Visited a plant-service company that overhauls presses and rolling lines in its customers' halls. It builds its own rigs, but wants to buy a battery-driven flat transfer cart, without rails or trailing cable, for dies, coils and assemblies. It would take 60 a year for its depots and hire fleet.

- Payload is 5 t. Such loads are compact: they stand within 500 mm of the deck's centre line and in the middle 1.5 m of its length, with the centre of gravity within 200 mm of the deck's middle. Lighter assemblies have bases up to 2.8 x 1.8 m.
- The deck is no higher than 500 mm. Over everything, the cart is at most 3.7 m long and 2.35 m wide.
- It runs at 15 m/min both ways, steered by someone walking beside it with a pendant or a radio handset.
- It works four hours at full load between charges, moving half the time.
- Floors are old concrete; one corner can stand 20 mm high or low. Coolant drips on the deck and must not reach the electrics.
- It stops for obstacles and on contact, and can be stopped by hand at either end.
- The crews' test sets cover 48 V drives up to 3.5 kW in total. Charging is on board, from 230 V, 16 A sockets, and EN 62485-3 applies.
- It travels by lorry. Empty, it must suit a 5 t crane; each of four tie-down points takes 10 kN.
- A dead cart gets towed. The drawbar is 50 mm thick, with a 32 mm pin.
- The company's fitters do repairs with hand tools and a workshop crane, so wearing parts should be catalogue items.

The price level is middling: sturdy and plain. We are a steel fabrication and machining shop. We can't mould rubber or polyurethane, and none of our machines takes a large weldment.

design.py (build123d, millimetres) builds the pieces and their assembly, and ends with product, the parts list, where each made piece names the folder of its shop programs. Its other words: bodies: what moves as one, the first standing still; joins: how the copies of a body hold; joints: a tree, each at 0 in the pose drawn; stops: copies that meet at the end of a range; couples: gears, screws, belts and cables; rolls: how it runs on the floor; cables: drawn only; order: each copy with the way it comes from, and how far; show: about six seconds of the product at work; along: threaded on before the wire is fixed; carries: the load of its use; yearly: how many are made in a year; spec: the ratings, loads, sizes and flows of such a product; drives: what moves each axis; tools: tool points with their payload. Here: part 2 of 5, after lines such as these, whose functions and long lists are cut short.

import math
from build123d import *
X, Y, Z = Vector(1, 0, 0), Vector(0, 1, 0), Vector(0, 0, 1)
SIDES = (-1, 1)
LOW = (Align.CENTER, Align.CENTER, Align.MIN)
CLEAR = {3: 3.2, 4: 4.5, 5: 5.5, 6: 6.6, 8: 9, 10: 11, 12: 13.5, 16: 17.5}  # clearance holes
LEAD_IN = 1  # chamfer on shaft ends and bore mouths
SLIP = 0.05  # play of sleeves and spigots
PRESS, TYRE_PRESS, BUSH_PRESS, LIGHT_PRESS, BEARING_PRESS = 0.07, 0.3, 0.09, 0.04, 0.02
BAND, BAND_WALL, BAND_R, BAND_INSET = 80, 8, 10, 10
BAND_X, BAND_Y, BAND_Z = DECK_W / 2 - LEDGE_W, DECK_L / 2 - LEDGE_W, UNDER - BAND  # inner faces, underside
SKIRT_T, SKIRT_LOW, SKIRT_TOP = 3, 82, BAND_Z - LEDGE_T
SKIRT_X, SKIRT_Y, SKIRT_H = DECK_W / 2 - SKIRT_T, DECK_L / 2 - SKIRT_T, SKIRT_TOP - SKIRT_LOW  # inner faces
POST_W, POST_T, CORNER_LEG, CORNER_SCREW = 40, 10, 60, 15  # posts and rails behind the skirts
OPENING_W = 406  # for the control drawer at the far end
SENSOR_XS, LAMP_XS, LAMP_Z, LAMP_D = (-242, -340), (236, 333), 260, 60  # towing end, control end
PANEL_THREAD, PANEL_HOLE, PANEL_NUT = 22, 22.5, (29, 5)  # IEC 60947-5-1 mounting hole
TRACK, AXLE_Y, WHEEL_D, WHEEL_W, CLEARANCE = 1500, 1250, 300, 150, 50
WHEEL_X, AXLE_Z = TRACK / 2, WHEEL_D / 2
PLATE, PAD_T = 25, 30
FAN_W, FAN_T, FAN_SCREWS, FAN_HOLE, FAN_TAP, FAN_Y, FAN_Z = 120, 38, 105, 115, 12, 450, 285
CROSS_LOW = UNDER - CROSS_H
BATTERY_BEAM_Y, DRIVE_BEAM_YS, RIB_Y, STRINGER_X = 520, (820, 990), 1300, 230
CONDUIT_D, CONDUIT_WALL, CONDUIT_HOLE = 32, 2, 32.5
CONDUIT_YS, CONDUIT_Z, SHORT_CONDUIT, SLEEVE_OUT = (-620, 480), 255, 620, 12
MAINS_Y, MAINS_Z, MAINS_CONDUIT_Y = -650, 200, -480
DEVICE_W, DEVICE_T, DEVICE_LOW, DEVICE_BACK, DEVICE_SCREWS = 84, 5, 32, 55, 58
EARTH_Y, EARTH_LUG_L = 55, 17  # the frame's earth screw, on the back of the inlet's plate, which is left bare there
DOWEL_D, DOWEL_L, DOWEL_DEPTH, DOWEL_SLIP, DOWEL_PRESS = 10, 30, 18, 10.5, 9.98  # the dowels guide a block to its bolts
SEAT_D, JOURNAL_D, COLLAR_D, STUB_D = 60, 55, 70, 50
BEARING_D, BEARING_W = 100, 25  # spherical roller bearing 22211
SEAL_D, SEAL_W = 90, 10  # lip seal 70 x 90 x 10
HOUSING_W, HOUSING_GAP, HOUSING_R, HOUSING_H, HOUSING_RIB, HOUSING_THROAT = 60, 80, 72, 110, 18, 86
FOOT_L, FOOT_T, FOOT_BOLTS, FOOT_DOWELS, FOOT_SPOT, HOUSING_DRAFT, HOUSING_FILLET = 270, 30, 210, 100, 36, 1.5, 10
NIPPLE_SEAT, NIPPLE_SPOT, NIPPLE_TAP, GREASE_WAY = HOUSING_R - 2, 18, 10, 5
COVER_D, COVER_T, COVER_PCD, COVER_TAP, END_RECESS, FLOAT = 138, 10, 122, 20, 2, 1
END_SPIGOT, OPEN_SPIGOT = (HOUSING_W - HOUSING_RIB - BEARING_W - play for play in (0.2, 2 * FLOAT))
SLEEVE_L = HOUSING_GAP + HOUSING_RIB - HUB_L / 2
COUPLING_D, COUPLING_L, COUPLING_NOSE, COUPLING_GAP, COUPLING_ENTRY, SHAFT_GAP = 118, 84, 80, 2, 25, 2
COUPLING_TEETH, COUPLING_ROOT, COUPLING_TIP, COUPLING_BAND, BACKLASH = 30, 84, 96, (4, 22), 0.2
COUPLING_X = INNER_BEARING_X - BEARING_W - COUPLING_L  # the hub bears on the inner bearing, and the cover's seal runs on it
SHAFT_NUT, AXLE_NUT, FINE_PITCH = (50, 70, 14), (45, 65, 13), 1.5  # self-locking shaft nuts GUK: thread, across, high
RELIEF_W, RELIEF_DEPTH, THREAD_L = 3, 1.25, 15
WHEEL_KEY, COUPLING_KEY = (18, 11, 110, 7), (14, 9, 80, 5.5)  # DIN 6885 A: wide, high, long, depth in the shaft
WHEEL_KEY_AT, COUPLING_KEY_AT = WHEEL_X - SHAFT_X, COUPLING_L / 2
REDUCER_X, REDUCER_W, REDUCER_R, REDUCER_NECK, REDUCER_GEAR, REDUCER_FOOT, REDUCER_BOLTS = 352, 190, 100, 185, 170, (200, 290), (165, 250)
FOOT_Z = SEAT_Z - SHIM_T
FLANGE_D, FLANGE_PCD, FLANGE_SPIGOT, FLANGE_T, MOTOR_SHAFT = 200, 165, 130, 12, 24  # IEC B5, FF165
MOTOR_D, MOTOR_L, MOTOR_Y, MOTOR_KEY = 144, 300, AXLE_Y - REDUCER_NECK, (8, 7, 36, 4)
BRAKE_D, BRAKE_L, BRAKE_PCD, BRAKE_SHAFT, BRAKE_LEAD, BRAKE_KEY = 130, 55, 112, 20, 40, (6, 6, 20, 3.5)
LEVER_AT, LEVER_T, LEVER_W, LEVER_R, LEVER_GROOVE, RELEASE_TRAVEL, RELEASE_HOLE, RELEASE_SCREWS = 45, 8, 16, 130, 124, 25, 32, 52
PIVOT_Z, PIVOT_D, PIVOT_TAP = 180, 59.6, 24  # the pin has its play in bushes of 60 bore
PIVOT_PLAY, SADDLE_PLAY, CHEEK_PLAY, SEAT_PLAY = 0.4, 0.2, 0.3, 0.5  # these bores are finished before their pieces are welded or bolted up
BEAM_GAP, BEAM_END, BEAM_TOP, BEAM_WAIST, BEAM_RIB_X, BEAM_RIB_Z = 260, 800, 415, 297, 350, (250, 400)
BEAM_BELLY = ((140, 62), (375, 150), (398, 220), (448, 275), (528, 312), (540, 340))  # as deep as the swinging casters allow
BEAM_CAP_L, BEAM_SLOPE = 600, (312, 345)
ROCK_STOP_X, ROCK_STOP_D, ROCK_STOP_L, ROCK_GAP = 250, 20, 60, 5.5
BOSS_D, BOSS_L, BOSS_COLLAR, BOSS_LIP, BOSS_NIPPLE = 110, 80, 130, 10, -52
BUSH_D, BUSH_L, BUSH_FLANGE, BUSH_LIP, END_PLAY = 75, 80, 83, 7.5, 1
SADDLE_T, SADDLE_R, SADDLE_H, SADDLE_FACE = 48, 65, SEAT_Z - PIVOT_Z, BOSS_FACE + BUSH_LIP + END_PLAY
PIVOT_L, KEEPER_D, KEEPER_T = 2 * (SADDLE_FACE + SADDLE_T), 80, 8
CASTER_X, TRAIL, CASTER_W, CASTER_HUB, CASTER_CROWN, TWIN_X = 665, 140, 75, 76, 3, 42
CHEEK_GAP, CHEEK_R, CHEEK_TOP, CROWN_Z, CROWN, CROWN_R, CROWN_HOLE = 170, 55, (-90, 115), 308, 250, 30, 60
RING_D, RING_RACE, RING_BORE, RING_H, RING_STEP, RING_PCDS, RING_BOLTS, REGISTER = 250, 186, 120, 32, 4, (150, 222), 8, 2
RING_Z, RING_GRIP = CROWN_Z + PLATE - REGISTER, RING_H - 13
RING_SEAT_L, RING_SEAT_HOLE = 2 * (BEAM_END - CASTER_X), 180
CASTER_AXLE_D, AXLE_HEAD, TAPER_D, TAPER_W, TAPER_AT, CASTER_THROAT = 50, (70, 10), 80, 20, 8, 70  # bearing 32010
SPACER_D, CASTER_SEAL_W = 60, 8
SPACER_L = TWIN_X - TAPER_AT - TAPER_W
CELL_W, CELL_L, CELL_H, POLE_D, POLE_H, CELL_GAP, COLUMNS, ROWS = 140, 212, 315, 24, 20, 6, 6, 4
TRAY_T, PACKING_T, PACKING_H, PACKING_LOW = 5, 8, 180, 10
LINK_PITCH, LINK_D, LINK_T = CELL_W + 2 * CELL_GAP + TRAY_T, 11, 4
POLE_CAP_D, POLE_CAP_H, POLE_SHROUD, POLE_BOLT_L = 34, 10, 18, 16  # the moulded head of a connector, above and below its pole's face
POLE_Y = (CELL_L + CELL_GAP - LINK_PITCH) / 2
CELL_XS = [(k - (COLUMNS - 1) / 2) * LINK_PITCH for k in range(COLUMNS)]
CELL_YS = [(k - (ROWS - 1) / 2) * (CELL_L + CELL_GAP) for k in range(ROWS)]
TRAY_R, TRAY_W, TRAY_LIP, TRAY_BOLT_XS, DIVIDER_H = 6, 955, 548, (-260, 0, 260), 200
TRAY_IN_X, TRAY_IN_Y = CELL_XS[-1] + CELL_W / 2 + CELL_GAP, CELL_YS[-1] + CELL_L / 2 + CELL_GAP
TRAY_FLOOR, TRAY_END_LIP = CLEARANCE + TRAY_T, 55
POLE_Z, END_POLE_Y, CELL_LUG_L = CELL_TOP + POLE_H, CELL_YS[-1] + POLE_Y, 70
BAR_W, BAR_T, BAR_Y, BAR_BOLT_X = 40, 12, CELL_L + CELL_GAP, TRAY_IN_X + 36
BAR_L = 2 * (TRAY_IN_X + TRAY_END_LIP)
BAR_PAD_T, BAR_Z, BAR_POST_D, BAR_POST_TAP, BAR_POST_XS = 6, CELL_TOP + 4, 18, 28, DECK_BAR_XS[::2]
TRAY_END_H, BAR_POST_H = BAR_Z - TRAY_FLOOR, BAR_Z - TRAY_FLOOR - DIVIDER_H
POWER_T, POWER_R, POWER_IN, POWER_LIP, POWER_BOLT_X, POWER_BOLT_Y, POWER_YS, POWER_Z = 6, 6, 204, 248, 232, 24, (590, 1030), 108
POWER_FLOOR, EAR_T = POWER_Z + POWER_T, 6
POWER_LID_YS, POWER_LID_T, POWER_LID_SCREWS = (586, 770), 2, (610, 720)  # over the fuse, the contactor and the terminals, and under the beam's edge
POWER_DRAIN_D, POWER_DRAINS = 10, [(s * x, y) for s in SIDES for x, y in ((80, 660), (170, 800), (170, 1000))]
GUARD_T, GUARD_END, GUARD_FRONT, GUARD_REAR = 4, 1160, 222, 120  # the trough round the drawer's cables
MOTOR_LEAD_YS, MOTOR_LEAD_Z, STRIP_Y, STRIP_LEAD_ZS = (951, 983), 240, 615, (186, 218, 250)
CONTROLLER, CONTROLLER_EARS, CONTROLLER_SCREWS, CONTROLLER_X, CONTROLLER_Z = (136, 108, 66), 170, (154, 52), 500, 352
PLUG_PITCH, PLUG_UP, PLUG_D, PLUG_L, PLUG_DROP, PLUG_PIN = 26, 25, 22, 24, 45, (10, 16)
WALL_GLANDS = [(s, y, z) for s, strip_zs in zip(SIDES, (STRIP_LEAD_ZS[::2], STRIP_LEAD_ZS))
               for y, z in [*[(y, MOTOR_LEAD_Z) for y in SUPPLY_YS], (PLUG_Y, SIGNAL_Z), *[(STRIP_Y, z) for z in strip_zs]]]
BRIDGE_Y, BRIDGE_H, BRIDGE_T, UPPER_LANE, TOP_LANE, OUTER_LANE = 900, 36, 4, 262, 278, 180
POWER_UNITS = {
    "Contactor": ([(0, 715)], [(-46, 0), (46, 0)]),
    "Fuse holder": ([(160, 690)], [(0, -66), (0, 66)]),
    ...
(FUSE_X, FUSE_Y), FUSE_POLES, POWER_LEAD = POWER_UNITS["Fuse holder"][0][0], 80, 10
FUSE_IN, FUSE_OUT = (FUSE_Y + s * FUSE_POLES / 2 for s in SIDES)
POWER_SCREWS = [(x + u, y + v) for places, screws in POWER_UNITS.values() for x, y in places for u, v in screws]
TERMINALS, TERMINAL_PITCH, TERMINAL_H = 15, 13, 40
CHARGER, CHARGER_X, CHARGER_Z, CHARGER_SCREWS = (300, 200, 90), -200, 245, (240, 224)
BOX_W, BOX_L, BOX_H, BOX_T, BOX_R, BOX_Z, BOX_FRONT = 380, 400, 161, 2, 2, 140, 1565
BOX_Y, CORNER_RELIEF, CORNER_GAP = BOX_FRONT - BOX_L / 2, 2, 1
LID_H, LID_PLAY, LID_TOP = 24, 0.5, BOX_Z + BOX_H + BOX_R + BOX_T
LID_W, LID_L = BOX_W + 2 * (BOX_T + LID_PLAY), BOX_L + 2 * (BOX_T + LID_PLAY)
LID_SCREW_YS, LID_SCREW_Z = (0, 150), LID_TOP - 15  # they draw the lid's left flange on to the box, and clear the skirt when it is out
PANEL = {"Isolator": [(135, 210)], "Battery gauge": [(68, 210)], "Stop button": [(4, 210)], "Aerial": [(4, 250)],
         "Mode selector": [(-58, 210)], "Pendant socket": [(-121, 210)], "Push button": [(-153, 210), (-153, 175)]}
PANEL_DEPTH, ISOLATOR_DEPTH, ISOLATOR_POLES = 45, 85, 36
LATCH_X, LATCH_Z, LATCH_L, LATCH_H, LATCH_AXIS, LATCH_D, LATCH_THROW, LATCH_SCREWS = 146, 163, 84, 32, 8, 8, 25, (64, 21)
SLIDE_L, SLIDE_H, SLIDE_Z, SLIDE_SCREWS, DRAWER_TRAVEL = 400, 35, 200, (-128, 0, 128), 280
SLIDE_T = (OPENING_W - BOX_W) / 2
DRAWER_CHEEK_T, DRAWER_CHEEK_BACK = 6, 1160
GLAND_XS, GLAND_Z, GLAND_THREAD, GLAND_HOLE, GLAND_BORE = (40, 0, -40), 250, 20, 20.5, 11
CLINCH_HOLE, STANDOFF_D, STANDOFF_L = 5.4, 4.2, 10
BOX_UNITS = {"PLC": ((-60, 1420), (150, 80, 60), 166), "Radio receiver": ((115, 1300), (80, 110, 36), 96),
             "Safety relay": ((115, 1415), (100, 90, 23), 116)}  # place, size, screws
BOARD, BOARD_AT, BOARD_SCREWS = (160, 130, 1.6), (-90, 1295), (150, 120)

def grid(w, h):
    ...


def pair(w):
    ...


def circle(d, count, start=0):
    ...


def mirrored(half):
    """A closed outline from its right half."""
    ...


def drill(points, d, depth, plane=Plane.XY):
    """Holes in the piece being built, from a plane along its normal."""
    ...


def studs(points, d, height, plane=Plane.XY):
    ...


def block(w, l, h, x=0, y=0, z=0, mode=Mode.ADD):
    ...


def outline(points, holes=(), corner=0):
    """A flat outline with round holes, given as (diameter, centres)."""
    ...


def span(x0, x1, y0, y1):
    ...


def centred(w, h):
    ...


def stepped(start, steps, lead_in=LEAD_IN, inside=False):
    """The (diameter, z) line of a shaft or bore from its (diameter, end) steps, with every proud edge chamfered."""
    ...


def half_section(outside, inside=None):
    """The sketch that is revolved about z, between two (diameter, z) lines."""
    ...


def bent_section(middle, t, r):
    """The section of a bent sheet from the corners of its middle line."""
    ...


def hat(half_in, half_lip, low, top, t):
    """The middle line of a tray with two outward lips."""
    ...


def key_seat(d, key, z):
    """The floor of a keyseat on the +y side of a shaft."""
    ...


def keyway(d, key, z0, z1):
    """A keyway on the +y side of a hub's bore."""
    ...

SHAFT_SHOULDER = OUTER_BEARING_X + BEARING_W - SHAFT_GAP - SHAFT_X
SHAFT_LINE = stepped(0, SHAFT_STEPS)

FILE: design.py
def relief(thread, z):
    """The groove behind a lock nut's thread."""
    with Locations((0, 0, z)):
        Cylinder(thread / 2, RELIEF_W, align=LOW, mode=Mode.SUBTRACT)
        Cylinder(thread / 2 - RELIEF_DEPTH, RELIEF_W, align=LOW)


def make_drive_shaft():
    with BuildPart() as part:
        revolve(half_section(SHAFT_LINE), Axis.Z)
        relief(SHAFT_NUT[0], SHAFT_SHOULDER)
        extrude(key_seat(SEAT_D, WHEEL_KEY, WHEEL_KEY_AT), SEAT_D / 2, mode=Mode.SUBTRACT)
        extrude(key_seat(STUB_D, COUPLING_KEY, COUPLING_KEY_AT), STUB_D / 2, mode=Mode.SUBTRACT)
    return part.part


def sleeve_lines(bore, d, length):
    return stepped(0, [(d, length)], LEAD_IN / 2), stepped(0, [(bore + SLIP, length)], LEAD_IN / 2, inside=True)


SHAFT_SLEEVE = sleeve_lines(JOURNAL_D, COLLAR_D, SLEEVE_L)
CASTER_SPACER = sleeve_lines(CASTER_AXLE_D, SPACER_D, SPACER_L)
DISTANCE_TUBE = sleeve_lines(CASTER_AXLE_D, SPACER_D, 2 * TAPER_AT)


def turned(outside, inside=None):
    with BuildPart() as part:
        revolve(half_section(outside, inside), Axis.Z)
    return part.part


def make_shaft_sleeve():
    return turned(*SHAFT_SLEEVE)


def block_outline(r, height, base_stock=0, foot_stock=0):
    """A pillow block about its bore, with its feet toward +y."""
    under = height - FOOT_T - foot_stock
    with BuildSketch() as sketch:
        Circle(r)
        add(outline(mirrored([(r, 0), (r, under), (FOOT_L / 2, under), (FOOT_L / 2, height + base_stock)])))
        fillet([v for v in sketch.vertices() if abs(abs(v.X) - r) < 1e-6 and abs(v.Y - under) < 1e-6], HOUSING_FILLET)
    return sketch.sketch


HOUSING_BORE = stepped(0, [(SEAL_D, SEAL_W), (HOUSING_THROAT, HOUSING_RIB), (BEARING_D, HOUSING_W)], inside=True)
FOOT_STOCK = 2
COVER_SCREWS = circle(COVER_PCD, 4, 45)


def make_bearing_housing():
    """z runs away from the wheel. The casting parts at mid-width; base, faces, bore and bolt seats are machined."""
    middle = HOUSING_W / 2
    with BuildPart() as part:
        for way in (Z, -Z):
            extrude(Plane.XY.offset(middle) * block_outline(HOUSING_R, HOUSING_H, FOOT_STOCK, FOOT_STOCK), middle, dir=way, taper=HOUSING_DRAFT)
        split(bisect_by=Plane((0, HOUSING_H, 0), z_dir=-Y))
        revolve(half_section(HOUSING_BORE), Axis.Z, mode=Mode.SUBTRACT)
        drill(COVER_SCREWS, 8, COVER_TAP, Plane.XY.offset(HOUSING_W - COVER_TAP))
        base = Plane((0, HOUSING_H, middle), X, -Y)
        drill(pair(FOOT_BOLTS), CLEAR[16], FOOT_T, base)
        drill(pair(FOOT_BOLTS), FOOT_SPOT, HOUSING_FILLET, base.offset(FOOT_T))
        drill(pair(FOOT_DOWELS), DOWEL_PRESS, DOWEL_DEPTH, base)
        nipple = Plane((0, -NIPPLE_SEAT, middle), X, Y)
        drill([(0, 0)], NIPPLE_SPOT, HOUSING_FILLET, nipple.offset(-HOUSING_FILLET))
        drill([(0, 0)], 6, NIPPLE_TAP, nipple)
        drill([(0, 0)], GREASE_WAY, NIPPLE_SEAT, nipple)
    return part.part


END_COVER = (stepped(-END_SPIGOT, [(BEARING_D - SLIP, 0), (COVER_D, COVER_T)]),
             [*stepped(-END_SPIGOT, [(HOUSING_THROAT, 0)], inside=True)[:2], (HOUSING_THROAT, END_RECESS), (0, END_RECESS), (0, COVER_T)])
OPEN_COVER = (stepped(-OPEN_SPIGOT, [(BEARING_D - SLIP, 0), (COVER_D, COVER_T)]),
              stepped(-OPEN_SPIGOT, [(HOUSING_THROAT, COVER_T - SEAL_W), (SEAL_D, COVER_T)], inside=True))


def cover(lines):
    with BuildPart() as part:
        revolve(half_section(*lines), Axis.Z)
        drill(COVER_SCREWS, CLEAR[8], COVER_T)
    return part.part


def make_end_cover():
    """Its spigot and the housing's rib locate the outer bearing. Both covers go on with flange sealant."""
    return cover(END_COVER)


def make_open_cover():
    """Its shorter spigot lets the inner bearing float."""
    return cover(OPEN_COVER)


# ================================================================ levelling beam and casters
def make_beam_web():
    """x runs across the cart, y is the height over the floor."""
    half = [*BEAM_BELLY, (BEAM_END, BEAM_BELLY[-1][1]), (BEAM_END, BEAM_TOP), (BEAM_SLOPE[1], BEAM_TOP), (BEAM_SLOPE[0], BEAM_WAIST)]
    with BuildPart() as part:
        extrude(outline(mirrored(half)), PLATE, dir=Z)
        drill([(0, PIVOT_Z)], BOSS_D + 1, PLATE)
    return part.part


def make_beam_cap():
    with BuildPart() as part:
        block(BEAM_CAP_L, BEAM_GAP + 2 * PLATE, PLATE)
        drill(pair(2 * ROCK_STOP_X), ROCK_STOP_D, PLATE)
    return part.part


def make_beam_rib():
    with BuildPart() as part:
        extrude(outline(span(-BEAM_GAP / 2, BEAM_GAP / 2, *BEAM_RIB_Z)), PLATE, dir=Z)
    return part.part


def make_ring_seat():
    with BuildPart() as part:
        block(RING_SEAT_L, BEAM_GAP, PLATE)
        drill([(0, 0)], RING_SEAT_HOLE, PLATE)
        drill([(0, 0)], RING_D + SEAT_PLAY, REGISTER)
        drill(circle(RING_PCDS[1], RING_BOLTS, 22.5), CLEAR[12], PLATE)
    return part.part


PIVOT_BOSS = (stepped(-BOSS_L, [(BOSS_D, -BOSS_LIP), (BOSS_COLLAR, 0)]), stepped(-BOSS_L, [(BUSH_D, 0)], inside=True))
PIVOT_BUSH = (stepped(BUSH_LIP - BUSH_L, [(BUSH_D + BUSH_PRESS, 0), (BUSH_FLANGE, BUSH_LIP)]),
              stepped(BUSH_LIP - BUSH_L, [(PIVOT_D + PIVOT_PLAY, BUSH_LIP)], inside=True))
PIVOT_LINE = stepped(-PIVOT_L / 2, [(PIVOT_D, PIVOT_L / 2)], LEAD_IN / 2)


def make_pivot_boss():
    seat = Plane((0, -BOSS_D / 2, BOSS_NIPPLE), X, Y)
    with BuildPart() as part:
        revolve(half_section(*PIVOT_BOSS), Axis.Z)
        drill([(0, 0)], 6, NIPPLE_TAP, seat)
        drill([(0, 0)], GREASE_WAY, BOSS_D / 2, seat)
    return part.part


def make_pivot_bush():
    """A catalogue bush. Its grease hole is drilled through the boss's once it is pressed in."""
    with BuildPart() as part:
        revolve(half_section(*PIVOT_BUSH), Axis.Z)
        drill([(0, BOSS_NIPPLE)], GREASE_WAY, BUSH_D, Plane.XZ)
    return part.part


def make_pivot_pin():
    with BuildPart() as part:
        revolve(half_section(PIVOT_LINE), Axis.Z)
        for z in (-PIVOT_L / 2, PIVOT_L / 2 - PIVOT_TAP):
            drill([(0, 0)], 12, PIVOT_TAP, Plane.XY.offset(z))
    return part.part


SADDLE_BORE = stepped(0, [(PIVOT_D + SADDLE_PLAY, SADDLE_T)], inside=True)


def make_saddle():
    with BuildPart() as part:
        extrude(block_outline(SADDLE_R, SADDLE_H, foot_stock=FOOT_STOCK), SADDLE_T, dir=Z)
        revolve(half_section(SADDLE_BORE), Axis.Z, mode=Mode.SUBTRACT)
        base = Plane((0, SADDLE_H, SADDLE_T / 2), X, -Y)
        drill(pair(FOOT_BOLTS), CLEAR[16], FOOT_T, base)
        drill(pair(FOOT_BOLTS), FOOT_SPOT, HOUSING_FILLET, base.offset(FOOT_T))
        drill(pair(FOOT_DOWELS), DOWEL_PRESS, DOWEL_DEPTH, base)
    return part.part


def make_keeper():
    with BuildPart() as part:
        Cylinder(KEEPER_D / 2, KEEPER_T, align=LOW)
        drill([(0, 0)], CLEAR[12], KEEPER_T)
    return part.part


def make_fork_crown():
    with BuildPart() as part:
        extrude(outline(centred(CROWN, CROWN), corner=CROWN_R), PLATE, dir=Z)
        drill([(0, 0)], CROWN_HOLE, PLATE)
        drill([(0, 0)], RING_RACE + SEAT_PLAY, REGISTER, Plane.XY.offset(PLATE - REGISTER))
        drill(circle(RING_PCDS[0], RING_BOLTS, 22.5), 12, PLATE)
    return part.part


def cheek_outline():
    """About the axle; x points the way that the wheels trail. Both flanks run from the crown on to the round end."""
    top = CROWN_Z - AXLE_Z
    corners = [(u - TRAIL, top) for u in CHEEK_TOP]
    turns = [math.atan2(v, u) - s * math.acos(CHEEK_R / math.hypot(u, v)) for s, (u, v) in zip(SIDES, corners)]
    front, back = ((CHEEK_R * math.cos(a), CHEEK_R * math.sin(a)) for a in turns)
    with BuildSketch() as sketch:
        Circle(CHEEK_R)
        add(outline([back, *corners[::-1], front]))
    return sketch.sketch


def make_fork_cheek():
    with BuildPart() as part:
        extrude(cheek_outline(), PLATE, dir=Z)
        drill([(0, 0)], CASTER_AXLE_D + CHEEK_PLAY, PLATE)
    return part.part


AXLE_SHOULDER = CHEEK_GAP + 2 * PLATE - SHAFT_GAP
AXLE_L = AXLE_SHOULDER + RELIEF_W + THREAD_L
AXLE_SEAT = CASTER_AXLE_D - 0.02  # the cones slide on it; the distance tube is faced to suit, and sets their play
AXLE_LINE = stepped(-AXLE_HEAD[1], [(AXLE_HEAD[0], 0), (AXLE_SEAT, AXLE_SHOULDER), (AXLE_NUT[0], AXLE_L)])


def make_caster_axle():
    with BuildPart() as part:
        revolve(half_section(AXLE_LINE), Axis.Z)
        relief(AXLE_NUT[0], AXLE_SHOULDER)
    return part.part


def make_caster_spacer():
    return turned(*CASTER_SPACER)


def make_distance_tube():
    return turned(*DISTANCE_TUBE)


# ================================================================ trays
TRAY_LINE = hat(TRAY_IN_Y, TRAY_LIP, CLEARANCE, CROSS_LOW, TRAY_T)
TRAY_END_LINE = [(TRAY_T / 2, 0), (TRAY_T / 2, TRAY_END_H - TRAY_T / 2), (TRAY_END_LIP, TRAY_END_H - TRAY_T / 2)]
TRAY_END_W, TRAY_SNIPE = 2 * TRAY_IN_Y, TRAY_R + 2
POWER_LINE = hat(POWER_IN, POWER_LIP, POWER_Z, CROSS_LOW, POWER_T)
TRAY_BOLTS = [(x, s * BATTERY_BEAM_Y) for s in SIDES for x in TRAY_BOLT_XS]
BAR_BOLT_XS = (-BAR_BOLT_X, *BAR_POST_XS, BAR_BOLT_X)
POWER_BOLTS = [(s * POWER_BOLT_X, y + POWER_BOLT_Y) for s in SIDES for y in DRIVE_BEAM_YS]
POWER_LID_HOLES = [(s * POWER_BOLT_X, y) for s in SIDES for y in POWER_LID_SCREWS]
GUARD_LINE = [(POWER_YS[1] + GUARD_T / 2, GUARD_FRONT), (POWER_YS[1] + GUARD_T / 2, CLEARANCE + GUARD_T / 2),
              (GUARD_END - GUARD_T / 2, CLEARANCE + GUARD_T / 2), (GUARD_END - GUARD_T / 2, GUARD_REAR)]


def make_battery_tray():
    with BuildPart() as part:
        extrude(Plane.YZ * bent_section(TRAY_LINE, TRAY_T, TRAY_R), TRAY_W / 2, both=True)
        drill(TRAY_BOLTS, CLEAR[12], TRAY_T, Plane.XY.offset(CROSS_LOW - TRAY_T))
    return part.part


def make_tray_end():
    with BuildPart() as part:
        extrude(Plane.XZ * bent_section(TRAY_END_LINE, TRAY_T, TRAY_R), TRAY_END_W / 2, both=True)
        chamfer(part.edges().filter_by(Axis.X).group_by(Axis.Z)[0], TRAY_SNIPE)
        drill([(BAR_BOLT_X - TRAY_IN_X, s * BAR_Y) for s in SIDES], CLEAR[10], TRAY_T, Plane.XY.offset(TRAY_END_H - TRAY_T))
    return part.part


def make_tray_divider():
    half = TRAY_END_W / 2
    with BuildPart() as part:
        extrude(outline(mirrored([(half - TRAY_SNIPE, 0), (half, TRAY_SNIPE), (half, DIVIDER_H)])), TRAY_T, dir=Z)
    return part.part


def packing(length):
    with BuildPart() as part:
        extrude(outline(span(-length / 2, length / 2, PACKING_LOW, PACKING_LOW + PACKING_H)), PACKING_T, dir=Z)
    return part.part


def make_cell_packing():
    """It runs along one side of a column of cells."""
    return packing(2 * CELL_YS[-1] + CELL_L)


def make_cell_spacer():
    """It stands between two packings, before and behind each cell."""
    return packing(LINK_PITCH - TRAY_T - 2 * PACKING_T)


def make_clamp_bar():
    with BuildPart() as part:
        block(BAR_L, BAR_W, BAR_T)
        drill([(x, 0) for x in BAR_BOLT_XS], CLEAR[10], BAR_T)
    return part.part


def make_clamp_pad():
    with BuildPart() as part:
        block(2 * CELL_XS[-1] + CELL_W, BAR_W, BAR_PAD_T)
        drill([(x, 0) for x in BAR_POST_XS], BAR_POST_D + 4, BAR_PAD_T)
    return part.part


def make_clamp_post():
    """It stands on a divider, where four cells meet."""
    with BuildPart() as part:
        Cylinder(BAR_POST_D / 2, BAR_POST_H, align=LOW)
        drill([(0, 0)], 10, BAR_POST_TAP, Plane.XY.offset(BAR_POST_H - BAR_POST_TAP))
    return part.part


def make_power_tray():
    with BuildPart() as part:
        extrude(Plane.XZ.offset(-POWER_YS[0]) * bent_section(POWER_LINE, POWER_T, POWER_R), POWER_YS[1] - POWER_YS[0], dir=Y)
        drill(POWER_BOLTS, CLEAR[10], POWER_T, Plane.XY.offset(CROSS_LOW - POWER_T))
        drill(POWER_LID_HOLES, 6, POWER_T, Plane.XY.offset(CROSS_LOW - POWER_T))
        drill(POWER_SCREWS, 6, POWER_T, Plane.XY.offset(POWER_Z))
        drill(POWER_DRAINS, POWER_DRAIN_D, POWER_T, Plane.XY.offset(POWER_Z))
        drill([(FUSE_IN, MOTOR_LEAD_Z)], PANEL_HOLE, 2 * POWER_LIP, Plane.YZ.offset(-POWER_LIP))  # for the battery plugs
        for s, y, z in WALL_GLANDS:
            drill([(y, z)], GLAND_HOLE, POWER_T, Plane.YZ.offset(s * (POWER_IN + POWER_T / 2) - POWER_T / 2))
    return part.part


def make_power_wall():
    """It closes the tray toward the battery; y is the height over the floor."""
    with BuildPart() as part:
        with BuildSketch() as sketch:
            add(outline(span(-POWER_IN, POWER_IN, POWER_FLOOR, CROSS_LOW)))
            fillet(sketch.vertices().group_by(Axis.Y)[0], POWER_R + 1)
        extrude(amount=GUARD_T)
    return part.part


def make_power_lid():
    with BuildPart() as part:
        extrude(outline(span(-POWER_LIP, POWER_LIP, *POWER_LID_YS), corner=6), POWER_LID_T, dir=Z)
        drill(POWER_LID_HOLES, CLEAR[6], POWER_LID_T)
    return part.part


def make_cable_guard():
    """It closes the tray toward the drawer, and goes on as a trough under the loop of the drawer's cables."""
    with BuildPart() as part:
        extrude(Plane.YZ * bent_section(GUARD_LINE, GUARD_T, GUARD_T), POWER_IN + POWER_T, both=True)
    return part.part


BRIDGE_XS = (-OUTER_LANE, *GLAND_XS, OUTER_LANE)


def make_gland_bridge():
    with BuildPart() as part:
        block(2 * POWER_IN, BRIDGE_H, BRIDGE_T)
        drill([(x, 0) for x in BRIDGE_XS], GLAND_HOLE, BRIDGE_T)
    return part.part


# ================================================================ control drawer
def pan(w, l, h):
    """Four walls folded up from one floor, with relieved corners."""
    edge, t = BOX_R + BOX_T + CORNER_RELIEF, BOX_T
    with BuildPart() as part:
        for plane, across, along in ((Plane.XZ, w, l), (Plane.YZ, l, w)):
            middle = mirrored([(across / 2 - t / 2, h), (across / 2 - t / 2, t / 2)])
            extrude(plane * bent_section(middle, t, BOX_R), along / 2 - edge, both=True)
        for s in SIDES:
            block(w, t, h - edge, y=s * (l - t) / 2, z=edge)
            block(t, l - 2 * (t + CORNER_GAP), h - edge, x=s * (w - t) / 2, z=edge)
    return part.part


PANEL_PLACES = [p for places in PANEL.values() for p in places]
LATCH_HOLES = [(LATCH_X + u, LATCH_Z + v) for u, v in grid(*LATCH_SCREWS)]
UNIT_SCREWS = [(x + u, y) for (x, y), _, screws in BOX_UNITS.values() for u, _ in pair(screws)]
BOARD_HOLES = [*grid(*BOARD_SCREWS), (0, 0)]
STANDOFFS = [(BOARD_AT[0] + u, BOARD_AT[1] + v) for u, v in BOARD_HOLES]
# The box's holes by wall, as (diameter, centres): along the wall from its middle, and up from the underside.
BOX_HOLES = {
    "front": [(PANEL_HOLE, [(x, z - BOX_Z) for x, z in PANEL_PLACES]), (CLINCH_HOLE, [(x, z - BOX_Z) for x, z in LATCH_HOLES])],
    "back": [(GLAND_HOLE, [(x, GLAND_Z - BOX_Z) for x in GLAND_XS])],
    "side": [(CLEAR[4], [(y, SLIDE_Z - BOX_Z) for y in SLIDE_SCREWS])],
    "left": [(CLINCH_HOLE, [(y, LID_SCREW_Z - BOX_Z) for y in LID_SCREW_YS])],
    "floor": [(CLINCH_HOLE, [(x, y - BOX_Y) for x, y in UNIT_SCREWS]), (STANDOFF_D, [(x, y - BOX_Y) for x, y in STANDOFFS])],
}
LID_HOLES = [(y, LID_TOP - LID_SCREW_Z) for y in LID_SCREW_YS]


def make_control_box():
    walls = {"front": [Plane.XZ.offset(-BOX_L / 2)], "back": [Plane.XZ.offset(BOX_L / 2 - BOX_T)], "floor": [Plane.XY],
             "side": [Plane.YZ.offset(-BOX_W / 2), Plane.YZ.offset(BOX_W / 2 - BOX_T)], "left": [Plane.YZ.offset(-BOX_W / 2)]}
    with BuildPart() as part:
        add(pan(BOX_W, BOX_L, BOX_H))
        for wall, planes in walls.items():
            for plane in planes:
                for d, centres in BOX_HOLES[wall]:
                    drill(centres, d, BOX_T, plane)
    return part.part


def make_box_lid():
    with BuildPart() as part:
        add(pan(LID_W, LID_L, LID_H))
        drill(LID_HOLES, CLEAR[4], BOX_T, Plane.YZ.offset(LID_W / 2 - BOX_T))
    return part.part


def make_drawer_cheek():
    """x runs along the cart, y up. It hangs from the rib and the ledge, and takes the latch's bolt."""
    front, step = SKIRT_Y - POST_T, BAND_Y - 5
    points = [(DRAWER_CHEEK_BACK, BOX_Z), (front, BOX_Z), (front, SKIRT_TOP), (step, SKIRT_TOP), (step, BAND_Z),
              (RIB_Y - BAND, BAND_Z), (DRAWER_CHEEK_BACK, SLIDE_Z + SLIDE_H)]
    with BuildPart() as part:
        extrude(outline(points), DRAWER_CHEEK_T, dir=Z)
        drill([(BOX_FRONT + LATCH_AXIS, LATCH_Z)], LATCH_D + 3, DRAWER_CHEEK_T)
        drill([(BOX_Y + y, SLIDE_Z) for y in SLIDE_SCREWS], CLEAR[5], DRAWER_CHEEK_T)
    return part.part


def make_relay_board():
    with BuildPart() as part:
        block(*BOARD)
        drill(BOARD_HOLES, CLEAR[3], BOARD[2])
    return part.part


# ================================================================ bought: bearings, seals and keys
def bearing_ring(bore, d, w, outer):
    """One ring of a roller bearing; the rollers are drawn as a band on the inner ring."""
    depth = d - bore
    rib, band_d, lip, edge = bore + 0.36 * depth, bore + 0.76 * depth, bore + 0.66 * depth, w / 8
    if outer:
        inside = [(lip, 0), (lip, edge), (band_d + SLIP, edge), (band_d + SLIP, w - edge), (lip, w - edge), (lip, w)]
        return turned(stepped(0, [(d, w)]), inside)
    outside = [(rib, 0), (rib, edge + SLIP), (band_d, edge + SLIP), (band_d, w - edge - SLIP), (rib, w - edge - SLIP), (rib, w)]
    return turned(outside, stepped(0, [(bore, w)], inside=True))


def lip_seal(bore, d, w):
    return turned(stepped(0, [(d, w)], LEAD_IN / 2),
                  [(d - 4, 0), (d - 4, w - 3), (bore + 4, w - 3), (bore + 4, 2), (bore, 2), (bore, 4), (bore + 2, w)])

def lock_nut(thread, d, h):
    with BuildPart() as part:
        revolve(half_section(stepped(0, [(d, h)]), [(thread, 0), (thread, h)]), Axis.Z)
        with PolarLocations(d / 2, 4):
            Box(5, 6, h, align=LOW, mode=Mode.SUBTRACT)
    return part.part


def parallel_key(d, key):
    with BuildPart() as part:
        extrude(key_seat(d, key, 0), key[1])
    return part.part


def make_grease_nipple():
    with BuildPart() as part:
        revolve(half_section([(6, -6), (6, 0), (4, 0), (4, 8), (6.5, 10), (6.5, 11), (4, 13)]), Axis.Z)
        extrude(hexagon(7), 4)
    return part.part


def make_ring_inner():
    r = RING_RACE
    with BuildPart() as part:
        revolve(half_section([(r - 2, 0), (r, 1), (r, 12), (r + 10, 12), (r + 10, 24), (r, 24), (r, RING_H)],
                             [(RING_BORE, 0), (RING_BORE, RING_H)]), Axis.Z)
        drill(circle(RING_PCDS[0], RING_BOLTS, 22.5), CLEAR[12], RING_H)
        drill(circle(RING_PCDS[0], RING_BOLTS, 22.5), 20, RING_H, Plane.XY.offset(RING_GRIP))
    return part.part


def make_ring_outer():
    r, top = RING_RACE + 2 * SLIP, RING_H + RING_STEP
    race = [(r, RING_STEP), (r, 12 - SLIP), (r + 10, 12 - SLIP), (r + 10, 24 + SLIP), (r, 24 + SLIP), (r, top)]
    with BuildPart() as part:
        revolve(half_section(stepped(RING_STEP, [(RING_D, top)]), race), Axis.Z)
        drill(circle(RING_PCDS[1], RING_BOLTS, 22.5), 12, top)
    return part.part


# ================================================================ bought: gear motors
FLANGE_SCREWS, BRAKE_SCREWS = circle(FLANGE_PCD, 4, 45), circle(BRAKE_PCD, 3, 30)
REDUCER_JOURNAL, REDUCER_COLLAR, REDUCER_ROOM, REDUCER_FLANGE_T = 70, 85, 130, 15
OUTPUT_SHOULDER = COUPLING_X - COUPLING_L - REDUCER_X


def coupling_teeth(play=0):
    """The teeth have straight flanks and no crown"""
    root, tip, half = COUPLING_ROOT / 2 + play, COUPLING_TIP / 2 + play, 90 / COUPLING_TEETH + math.degrees(2 * play / COUPLING_ROOT)
    flanks = ((root, -half - 1), (tip, 1 - half), (tip, half - 1), (root, half + 1))
    corners = [(r, math.radians(k * 360 / COUPLING_TEETH + a)) for k in range(COUPLING_TEETH) for r, a in flanks]
    return outline([(r * math.cos(a), r * math.sin(a)) for r, a in corners])


def make_coupling_half():
    with BuildPart() as part:
        revolve(half_section(stepped(COUPLING_GAP / 2, [(COUPLING_NOSE, COUPLING_L / 2), (COLLAR_D, COUPLING_L)])), Axis.Z)
        extrude(Plane.XY.offset(COUPLING_BAND[0]) * coupling_teeth(), COUPLING_BAND[1] - COUPLING_BAND[0], dir=Z)
        revolve(half_section(stepped(COUPLING_GAP / 2, [(STUB_D, COUPLING_L)], inside=True)), Axis.Z, mode=Mode.SUBTRACT)
        keyway(STUB_D, COUPLING_KEY, 0, COUPLING_L)
    return part.part


def make_coupling_sleeve():
    """Both hubs slide into it, and its middle ring keeps it between their teeth."""
    half, ring = COUPLING_ENTRY - 1, COUPLING_BAND[0] - BACKLASH
    with BuildPart() as part:
        revolve(half_section(stepped(-half, [(COUPLING_D, half)]), [(COUPLING_NOSE + 2, -half), (COUPLING_NOSE + 2, half)]), Axis.Z)
        for s in SIDES:
            extrude(Plane.XY.offset(s * ring) * coupling_teeth(BACKLASH / 2), half, dir=Z * s, mode=Mode.SUBTRACT)
    return part.part


def make_reducer_housing():
    """About its output axis, x; the feet are on top and the motor flange faces -y."""
    height, flange = FOOT_Z - AXLE_Z, Plane.XZ.offset(REDUCER_NECK - REDUCER_FLANGE_T)
    with BuildPart() as part:
        with BuildSketch(Plane.YZ):
            Circle(REDUCER_R)
            add(outline(span(-REDUCER_R, REDUCER_R, 0, height)))
        extrude(amount=REDUCER_W / 2, both=True)
        extrude(Plane.XY.offset(height - FOOT_T) * outline(centred(*REDUCER_FOOT), corner=12), FOOT_T, dir=Z)
        studs([(0, 0)], 120, REDUCER_NECK, Plane.XZ)
        studs([(0, 0)], FLANGE_D, REDUCER_FLANGE_T, flange)
        studs([(0, 0)], 120, REDUCER_W + 12, Plane.YZ.offset(-REDUCER_W / 2 - 6))  # bearing caps
        studs([(0, 110)], 22, 10, Plane.XZ.offset(-REDUCER_R - 10))  # oil plug
        drill([(0, 0)], REDUCER_GEAR + 8, REDUCER_ROOM, Plane.YZ.offset(-REDUCER_ROOM / 2))
        drill([(0, 0)], REDUCER_JOURNAL + SLIP, 2 * REDUCER_W, Plane.YZ.offset(-REDUCER_W))
        drill([(0, 0)], REDUCER_JOURNAL + SLIP, REDUCER_NECK, Plane.XZ)
        drill([(0, 0)], FLANGE_SPIGOT + SLIP, 4, Plane.XZ.offset(REDUCER_NECK - 4))
        drill(FLANGE_SCREWS, 10, REDUCER_FLANGE_T, flange)
        drill(grid(*REDUCER_BOLTS), CLEAR[16], FOOT_T, Plane.XY.offset(height - FOOT_T))
    return part.part


def make_reducer_output():
    collar = REDUCER_ROOM / 2 - SLIP
    steps = [(REDUCER_JOURNAL, -collar), (REDUCER_COLLAR, -30), (REDUCER_GEAR, 30), (REDUCER_COLLAR, collar), (REDUCER_JOURNAL, OUTPUT_SHOULDER),
             (STUB_D + LIGHT_PRESS, OUTPUT_SHOULDER + COUPLING_L - SHAFT_GAP)]
    with BuildPart() as part:
        revolve(half_section(stepped(-REDUCER_W / 2, steps)), Axis.Z)
        extrude(key_seat(STUB_D, COUPLING_KEY, OUTPUT_SHOULDER + COUPLING_L - SHAFT_GAP - COUPLING_KEY_AT), COUPLING_KEY[1])
    return part.part


def make_reducer_input():
    """The origin lies on the motor flange; the pinion points to -z."""
    tip = REDUCER_GEAR / 2 + 0.2 - REDUCER_NECK
    with BuildPart() as part:
        revolve(half_section([(36, tip), (56, tip + 24), (REDUCER_JOURNAL, tip + 24), (REDUCER_JOURNAL, -6)]), Axis.Z)
        drill([(0, 0)], MOTOR_SHAFT, 54, Plane.XY.offset(-54))
        keyway(MOTOR_SHAFT, MOTOR_KEY, -54, 0)
    return part.part


MOTOR_BOOT = 20


def make_motor():
    """z runs from the flange to the tail; its two flying leads leave the boots on top."""
    outside = stepped(-3.5, [(FLANGE_SPIGOT, 0), (FLANGE_D, FLANGE_T), (MOTOR_D, 230), (MOTOR_D + 4, 280), (MOTOR_D, MOTOR_L)])
    inside = [(30 + SLIP, -3.5), (30 + SLIP, 35), (102, 35), (102, 265), (30 + SLIP, 265), (30 + SLIP, MOTOR_L)]
    with BuildPart() as part:
        revolve(half_section(outside, inside), Axis.Z)
        studs([(0, y - MOTOR_Y) for y in MOTOR_LEAD_YS], MOTOR_BOOT, MOTOR_LEAD_Z - AXLE_Z - 50, Plane((0, 60, 0), X, Y))
        drill(FLANGE_SCREWS, CLEAR[10], FLANGE_T)
        drill(BRAKE_SCREWS, 6, 16, Plane.XY.offset(MOTOR_L - 16))
    return part.part


def make_armature():
    steps = [(MOTOR_SHAFT, -4), (30, 45), (100, 200), (70, 255), (30, MOTOR_L + 2), (BRAKE_SHAFT, MOTOR_L + 28)]
    with BuildPart() as part:
        revolve(half_section(stepped(-50, steps)), Axis.Z)
        extrude(key_seat(MOTOR_SHAFT, MOTOR_KEY, -28), MOTOR_KEY[1])
        extrude(key_seat(BRAKE_SHAFT, BRAKE_KEY, MOTOR_L + 14), BRAKE_KEY[1])
    return part.part


def make_brake():
    """Magnet, springs and armature plate as one; the ring of the hand release turns in the groove."""
    near, far = (LEVER_AT + s * (LEVER_T / 2 + SLIP) for s in SIDES)
    outside = stepped(0, [(BRAKE_D, near), (LEVER_GROOVE, far), (BRAKE_D, BRAKE_L)], LEAD_IN / 2)
    with BuildPart() as part:
        revolve(half_section(outside, [(96 + SLIP, 0), (96 + SLIP, 12 + SLIP), (42, 12 + SLIP), (42, BRAKE_L)]), Axis.Z)
        studs([(0, BRAKE_LEAD)], 16, 10, Plane.XY.offset(BRAKE_L))  # plug
        drill(BRAKE_SCREWS, CLEAR[6], BRAKE_L)
    return part.part


def make_brake_lever():
    """Swung aside, its ball ramps lift the armature plate; the brake's springs bring it back."""
    with BuildPart() as part:
        with BuildSketch():
            Circle(BRAKE_D / 2 + 3)
            with Locations((0, LEVER_R / 2)):
                SlotCenterToCenter(LEVER_R, LEVER_W, rotation=90)
            Circle(LEVER_GROOVE / 2 + SLIP, mode=Mode.SUBTRACT)
        extrude(amount=LEVER_T / 2, both=True)
    return part.part


def guide_bore(rod, collar, start, travel, ends):
    """The bore of a rod's guide, with the room in which the rod's collar travels."""
    stop = start + COLLAR_L + travel
    return [(rod + 2 * SLIP, ends[0]), (rod + 2 * SLIP, start), (collar + 2 * SLIP, start), (collar + 2 * SLIP, stop),
            (rod + 2 * SLIP, stop), (rod + 2 * SLIP, ends[1])]


def collared_rod(rod, collar, start, ends):
    return [(rod, ends[0]), (rod, start), (collar, start), (collar, start + COLLAR_L), (rod, start + COLLAR_L), (rod, ends[1])]


COLLAR_L, RELEASE_ROD, RELEASE_L, RELEASE_GRIP = 6, (10, 14, 6), 46, 62  # rod: across, collar, collar's place


def make_release_guide():
    """z runs outward from the girder."""
    with BuildPart() as part:
        extrude(outline(centred(RELEASE_SCREWS + 20, 40), corner=8), DEVICE_EAR, dir=Z)
        studs([(0, 0)], 22, RELEASE_L)
        revolve(half_section(guide_bore(*RELEASE_ROD, RELEASE_TRAVEL, (0, RELEASE_L))), Axis.Z, mode=Mode.SUBTRACT)
        drill(pair(RELEASE_SCREWS), CLEAR[6], DEVICE_EAR)
    return part.part


def make_release_handle():
    with BuildPart() as part:
        revolve(half_section(collared_rod(*RELEASE_ROD, (0, RELEASE_GRIP))), Axis.Z)
        revolve(Plane((0, 0, RELEASE_GRIP), X, Y) * half_section(stepped(-35, [(16, 35)], 3)), Axis((0, 0, RELEASE_GRIP), Y))
    return part.part


def make_brake_disc():
    with BuildPart() as part:
        revolve(half_section(stepped(2, [(96, 12), (38, 26)]), [(BRAKE_SHAFT, 2), (BRAKE_SHAFT, 26)]), Axis.Z)
        keyway(BRAKE_SHAFT, BRAKE_KEY, 2, 26)
    return part.part


# ================================================================ bought: battery and power units
def make_cell():
    with BuildPart() as part:
        extrude(outline(centred(CELL_W, CELL_L), corner=6), CELL_H, dir=Z)
        studs([(0, s * POLE_Y) for s in SIDES], POLE_D, POLE_H, Plane.XY.offset(CELL_H))
        studs([(42, 0)], 30, 12, Plane.XY.offset(CELL_H))  # valve
        drill([(0, s * POLE_Y) for s in SIDES], 8, 18, Plane.XY.offset(CELL_H + POLE_H - 18))
    return part.part


def pole_caps(points):
    """The moulded heads of a connector. Each shrouds its pole, and the flange of its bolt shuts the recess on top."""
    low = Plane.XY.offset(-POLE_SHROUD)
    studs(points, POLE_CAP_D, POLE_SHROUD + POLE_CAP_H, low)
    drill(points, POLE_D + 1, POLE_SHROUD, low)
    drill(points, CLEAR[8], LINK_T)
    drill(points, POLE_D + 1, 2 * POLE_CAP_H, Plane.XY.offset(LINK_T))


def make_cell_link():
    with BuildPart() as part:
        studs([(0, LINK_T)], LINK_D, LINK_PITCH, Plane.YZ.offset(-LINK_PITCH / 2))
        pole_caps(pair(LINK_PITCH))
    return part.part


def make_cable_lug():
    with BuildPart() as part:
        studs([(0, LINK_T)], LINK_D, CELL_LUG_L, Plane.XZ.offset(-CELL_LUG_L))
        pole_caps([(0, 0)])
    return part.part


def make_pole_fuse():
    """It sits on the plus pole, so that no lead is ahead of it."""
    with BuildPart() as part:
        extrude(Plane.XY.offset(LINK_T) * outline(span(-15, 15, POLE_D / 2 + 2, CELL_LUG_L - 8), corner=4), 12, both=True)
        studs([(0, LINK_T)], LINK_D, CELL_LUG_L, Plane.XZ.offset(-CELL_LUG_L))
        pole_caps([(0, 0)])
    return part.part


def make_pole_bolt():
    flange = POLE_CAP_H - LINK_T
    with BuildPart() as part:
        revolve(half_section([*shank(8, POLE_BOLT_L), (POLE_D, 0), (POLE_D, flange)]), Axis.Z)
        extrude(hexagon(17), 2 * flange)
    return part.part


INLET_TAIL, INLET_FLOOR, INLET_SHROUD, BATTERY_PIN, SOCKET_D, SOCKET_END = 16, 4, 26, (8, 20), 20, 54


def make_battery_plug():
    """The half on the tray, which is dead once the socket is off. Its pin ends inside its shroud."""
    pin, tip = BATTERY_PIN
    return turned([(PANEL_THREAD, -INLET_TAIL), (PANEL_THREAD, 0), (28, 0), (28, INLET_SHROUD)],
                  [(0, -INLET_TAIL), (0, tip), (pin, tip), (pin, INLET_FLOOR), (SOCKET_D, INLET_FLOOR), (SOCKET_D, INLET_SHROUD)])


def make_battery_socket():
    """The half on a battery lead: its contact lies deep in an insulating body, which is slim enough to pass through the beam's sleeve."""
    pin, tip = BATTERY_PIN
    return turned(stepped(INLET_FLOOR, [(SOCKET_D, SOCKET_END)]), [(pin, INLET_FLOOR), (pin, tip + 2), (0, tip + 2), (0, SOCKET_END)])


def make_earth_lug():
    with BuildPart() as part:
        studs([(0, 0)], 10, 1)
        block(5, EARTH_LUG_L, 1, y=EARTH_LUG_L / 2)
        studs([(0, 2.5)], 5, 9, Plane.XZ.offset(-EARTH_LUG_L))
        drill([(0, 0)], CLEAR[5], 1)
    return part.part


def unit_foot(name, w, l, y=0):
    """The foot of a unit on the power tray, with its screw holes."""
    block(w, l, EAR_T, y=y)
    drill(POWER_UNITS[name][1], CLEAR[6], EAR_T)


PLUS_Z, MINUS_Z, STUD_D, STUD_H = 51, 21, 16, 12
CONTACTOR_H, CONTACTOR_BAR, FUSE_H, CONVERTER_H, BAR_HALF, BAR_H = 90, (25, 40), 40, 45, 60, 28
POWER_PINS = [(k * PLUG_PITCH, PLUG_UP) for k in (-2, -1, 1, 2)]


def make_motor_controller():
    """Its back lies on z = 0. The signal plug stands between the pins of the four power plugs."""
    w, h, depth = CONTROLLER
    with BuildPart() as part:
        block(CONTROLLER_EARS, h, EAR_T)
        extrude(outline(centred(w, h), corner=8), depth, dir=Z)
        studs(POWER_PINS, *PLUG_PIN, Plane.XY.offset(depth))
        block(PLUG_D - 4, PLUG_DROP, PLUG_L - 4, y=PLUG_UP - PLUG_DROP / 2, z=depth)
        drill(grid(*CONTROLLER_SCREWS), CLEAR[6], EAR_T)
    return part.part


def make_controller_plug():
    """It is pushed on along z, and its lead leaves downward."""
    with BuildPart() as part:
        revolve(half_section(stepped(0, [(PLUG_D, PLUG_L)])), Axis.Z)
        studs([(0, PLUG_L / 2)], 16, PLUG_DROP, Plane.XZ)
        drill([(0, 0)], PLUG_PIN[0], PLUG_PIN[1] + 1)
    return part.part


def make_contactor():
    with BuildPart() as part:
        unit_foot("Contactor", 110, 40)
        extrude(outline(centred(70, 60), corner=6), CONTACTOR_H, dir=Z)
        studs([(0, 0)], STUD_D, STUD_H, Plane.XY.offset(CONTACTOR_H))
        block(2 * CONTACTOR_BAR[0], 22, 16, y=CONTACTOR_BAR[1] - 1, z=PLUS_Z - 8)
        block(16, 10, STUD_H, x=20, y=-20, z=CONTACTOR_H)  # coil plug
    return part.part


def make_fuse_holder():
    with BuildPart() as part:
        unit_foot("Fuse holder", 40, 150)
        block(36, 110, FUSE_H)
        studs([(0, s * FUSE_POLES / 2) for s in SIDES], STUD_D, STUD_H, Plane.XY.offset(FUSE_H))
    return part.part


def make_converter():
    with BuildPart() as part:
        unit_foot("Converter", 60, 150)
        block(60, 110, CONVERTER_H)
        block(24, 14, STUD_H, y=-40, z=CONVERTER_H)  # plug
        with Locations((0, 14, CONVERTER_H - 8)), GridLocations(10, 0, 5, 1):  # fins
            Box(5, 82, 8, align=LOW, mode=Mode.SUBTRACT)
    return part.part


def make_negative_bar():
    with BuildPart() as part:
        unit_foot("Negative bar", 70, 50, y=10)
        block(2 * BAR_HALF, 24, BAR_H)
        studs(pair(90), STUD_D, STUD_H, Plane.XY.offset(BAR_H))
    return part.part


def make_terminal_block():
    with BuildPart() as part:
        unit_foot("Terminal block", 240, 30)
        block(TERMINALS * TERMINAL_PITCH + 4, 30, TERMINAL_H - 10)
        with GridLocations(TERMINAL_PITCH, 0, TERMINALS, 1):
            Box(TERMINAL_PITCH - 2, 16, TERMINAL_H, align=LOW)
    return part.part


FAN_PLUG_Z = MAINS_Z - 30
CHARGER_PLUGS = [z - CHARGER_Z for z in (FAN_PLUG_Z, MAINS_Z, CONDUIT_Z)]


def make_charger():
    """Its back lies on z = 0; its three plugs are in the +x end."""
    w, h, depth = CHARGER
    with BuildPart() as part:
        block(w, CHARGER_SCREWS[1] + 20, EAR_T)
        block(w, h, depth)
        with Locations((0, 0, depth - 20)), GridLocations(24, 0, 11, 1):  # fins
            Box(16, h, 20, align=LOW, mode=Mode.SUBTRACT)
        studs([(y, depth / 2) for y in CHARGER_PLUGS], 24, 15, Plane.YZ.offset(w / 2))
        drill(grid(*CHARGER_SCREWS), CLEAR[6], EAR_T)
    return part.part


def make_fan():
    """It blows toward +z, through its finger guard. Its wheel is drawn as one with its frame"""
    guard, hub = 2, 50
    with BuildPart() as part:
        extrude(outline(centred(FAN_W, FAN_W), corner=6), FAN_T, dir=Z)
        drill([(0, 0)], FAN_HOLE, FAN_T - guard)
        with BuildSketch(Plane.XY.offset(FAN_T)):
            for r in range(56, hub // 2 + 5, -8):
                Circle(r)
                Circle(r - 6, mode=Mode.SUBTRACT)
            for turn in (45, 135):
                Rectangle(FAN_W, 4, rotation=turn, mode=Mode.SUBTRACT)
        extrude(amount=-guard, mode=Mode.SUBTRACT)
        studs([(0, 0)], hub - 2, FAN_T - 4, Plane.XY.offset(4))
        with Locations((0, 0, FAN_T / 2)), PolarLocations(37, 5):
            Box(32, 26, 2, rotation=(40, 0, 0))
        drill(grid(FAN_SCREWS, FAN_SCREWS), CLEAR[4], FAN_T)
    return part.part


# ================================================================ bought: panel devices, on the panel's outer face
DEVICE_EAR, DEVICE_PLUG = 4, 12


def panel_device(front):
    """A device with an M22 barrel; front is the (diameter, z) line of what stands before the panel."""
    return half_section([(18, -PANEL_DEPTH), (18, -16), (PANEL_THREAD, -16), (PANEL_THREAD, 0), *front])


def make_lamp():
    """The red head at each end is both warning lamp and emergency stop: its lit cap is the mushroom, and goes into its collar."""
    with BuildPart() as part:
        revolve(panel_device([(LAMP_D, 0), (LAMP_D, 8), (LAMP_D - 4, 8), (LAMP_D - 4, 42)]), Axis.Z)
        fillet(part.edges().sort_by(Axis.Z)[-1], 20)
    return part.part


def make_stop_button():
    with BuildPart() as part:
        revolve(panel_device([(29, 0), (29, 8), (20, 8), (20, 16), (38, 16), (38, 28)]), Axis.Z)
        fillet(part.edges().sort_by(Axis.Z)[-1], 6)
    return part.part


def make_push_button():
    with BuildPart() as part:
        revolve(panel_device([(30, 0), (30, 8), (26, 11), (21, 11), (21, 7), (16, 7), (16, 13)]), Axis.Z)
    return part.part


def make_battery_gauge():
    with BuildPart() as part:
        revolve(panel_device([(44, 0), (44, 8), (40, 11), (35, 11), (35, 8)]), Axis.Z)
        block(24, 8, 1, z=8)  # display
    return part.part


def make_aerial():
    with BuildPart() as part:
        revolve(panel_device([(28, 0), (28, 14)]), Axis.Z)
        fillet(part.edges().sort_by(Axis.Z)[-1], 4)
    return part.part


def make_mode_selector():
    with BuildPart() as part:
        revolve(panel_device([(26, 0), (26, 4), (12, 4), (12, 12), (5, 12), (7, 28)]), Axis.Z)
    return part.part


def make_pendant_socket():
    with BuildPart() as part:
        revolve(panel_device([(26, 0), (26, 3), (20, 3), (20, 15), (16, 15), (16, 4)]), Axis.Z)
        studs([*circle(12, 9), *circle(4, 3)], 1, 8, Plane.XY.offset(4))
    return part.part


KNOB_AT, KNOB_TAP = 18, 10


def make_isolator():
    """Its body stands behind the panel, and its nut before it."""
    with BuildPart() as part:
        block(64, 54, ISOLATOR_DEPTH - STUD_H - BOX_T, z=STUD_H - ISOLATOR_DEPTH)
        studs(pair(ISOLATOR_POLES), STUD_D, STUD_H, Plane.XY.offset(-ISOLATOR_DEPTH))
        revolve(half_section([(PANEL_THREAD, -BOX_T), (PANEL_THREAD, 9), (12, 9), (12, KNOB_AT), (8, KNOB_AT), (8, KNOB_AT + KNOB_TAP - 2)]), Axis.Z)
    return part.part


def make_isolator_knob():
    with BuildPart() as part:
        revolve(half_section([(26, 0), (50, 6), (50, 18)]), Axis.Z)
        fillet(part.edges().sort_by(Axis.Z)[-1], 8)
        drill([(0, 0)], 8, KNOB_TAP)
    return part.part


def ring_nut(thread, across, h):
    with BuildPart() as part:
        with BuildSketch():
            RegularPolygon(across / 2, 8)
            Circle(thread / 2, mode=Mode.SUBTRACT)
        extrude(amount=h)
    return part.part


GLAND_L, GLAND_TAIL = 26, 13


def make_gland():
    with BuildPart() as part:
        revolve(half_section([(GLAND_THREAD, -GLAND_TAIL), (GLAND_THREAD, 8), (24, 8), (24, 21), (16, GLAND_L)]), Axis.Z)
        extrude(hexagon(24), 5)
        drill([(0, 0)], GLAND_BORE, GLAND_L + GLAND_TAIL, Plane.XY.offset(-GLAND_TAIL))
    return part.part


def make_conduit_bush():
    """It keeps the cables off a conduit's cut edge."""
    bore, shank_d = CONDUIT_D - 10, CONDUIT_D - 2 * CONDUIT_WALL
    return turned(stepped(-10, [(shank_d, 0), (CONDUIT_D - 1, 3)], LEAD_IN / 2), stepped(-10, [(bore, 3)], inside=True))


def flanged_device(w, h, depth):
    block(DEVICE_SCREWS + 14, h, DEVICE_EAR)
    extrude(outline(centred(w, h), corner=3), depth, dir=Z)
    studs([(0, 0)], 16, DEVICE_PLUG, Plane.XY.offset(-DEVICE_PLUG))
    drill(pair(DEVICE_SCREWS), CLEAR[4], DEVICE_EAR)


def make_obstacle_sensor():
    with BuildPart() as part:
        flanged_device(44, 44, 36)
        studs([(x, 6) for x, _ in pair(20)], 16, 2, Plane.XY.offset(36))  # sender and receiver
        studs([(0, -13)], 6, 3, Plane.XY.offset(36))  # indicator
    return part.part


def make_charging_inlet():
    with BuildPart() as part:
        flanged_device(46, 36, 40)
        block(34, 24, 18, z=22, mode=Mode.SUBTRACT)
        studs([(-8, -4), (8, -4), (0, 5)], 4, 14, Plane.XY.offset(22))
    return part.part


def box_unit(name):
    _, (w, l, h), screws = BOX_UNITS[name]
    with BuildPart() as part:
        block(screws + 14, 24, DEVICE_EAR)
        block(w, l, h)
        for s in SIDES:  # plug-in terminal strips
            block(w - 16, 12, 8, y=s * (l / 2 - 10), z=h)
        drill(pair(screws), CLEAR[4], DEVICE_EAR)
    return part.part


# ================================================================ bought: drawer slides, latch and index plungers
SLIDE_WEB, SLIDE_RAIL, SLIDE_LUG, SLIDE_PLAY = 4, 22, (20, 28), 0.1


def make_slide_track():
    """x runs along the drawer from its middle, z from the box's wall outward."""
    lug, room = SLIDE_LUG, SLIDE_T - SLIDE_WEB
    with BuildPart() as part:
        block(SLIDE_L, SLIDE_H, SLIDE_T - 1, z=1)
        block(SLIDE_L, SLIDE_RAIL + SLIDE_PLAY, room, mode=Mode.SUBTRACT)
        block(lug[0] + DRAWER_TRAVEL, lug[1] + 1, room - 3, x=-SLIDE_L / 2 + 5 + (lug[0] + DRAWER_TRAVEL) / 2, z=3, mode=Mode.SUBTRACT)
        drill([(x, 0) for x in SLIDE_SCREWS], 4, SLIDE_T)
    return part.part


def make_slide_rail():
    lug, room = SLIDE_LUG, SLIDE_T - SLIDE_WEB - SLIDE_PLAY
    with BuildPart() as part:
        block(SLIDE_L, SLIDE_RAIL, room)
        block(*lug, room - 3 - SLIDE_PLAY, x=-SLIDE_L / 2 + 5 + lug[0] / 2, z=3 + SLIDE_PLAY)
        drill([(x, 0) for x in SLIDE_SCREWS], 4, SLIDE_T)
    return part.part


LATCH_KNOB, LATCH_PLATE = 6, 2


def make_latch_body():
    with BuildPart() as part:
        block(LATCH_L, LATCH_H, LATCH_PLATE)
        block(LATCH_L, 12, LATCH_AXIS)
        studs([(0, LATCH_AXIS)], 12, LATCH_L, Plane.YZ.offset(-LATCH_L / 2))
        drill([(0, LATCH_AXIS)], LATCH_D + 0.2, LATCH_L, Plane.YZ.offset(-LATCH_L / 2))
        block(LATCH_THROW + LATCH_KNOB, LATCH_KNOB + 0.4, LATCH_AXIS, z=LATCH_AXIS, mode=Mode.SUBTRACT)
        drill(grid(*LATCH_SCREWS), CLEAR[4], LATCH_PLATE)
    return part.part


def make_latch_bolt():
    """Shot toward +x, through the drawer's cheek."""
    tail, tip = -LATCH_L / 2 + 10, OPENING_W / 2 + DRAWER_CHEEK_T + 3 - LATCH_X
    with BuildPart() as part:
        studs([(0, LATCH_AXIS)], LATCH_D, tip - tail, Plane.YZ.offset(tail))
        studs([(LATCH_THROW / 2, 0)], LATCH_KNOB, 12, Plane.XY.offset(LATCH_AXIS))
        studs([(LATCH_THROW / 2, 0)], 10, 6, Plane.XY.offset(LATCH_AXIS + 12))
    return part.part
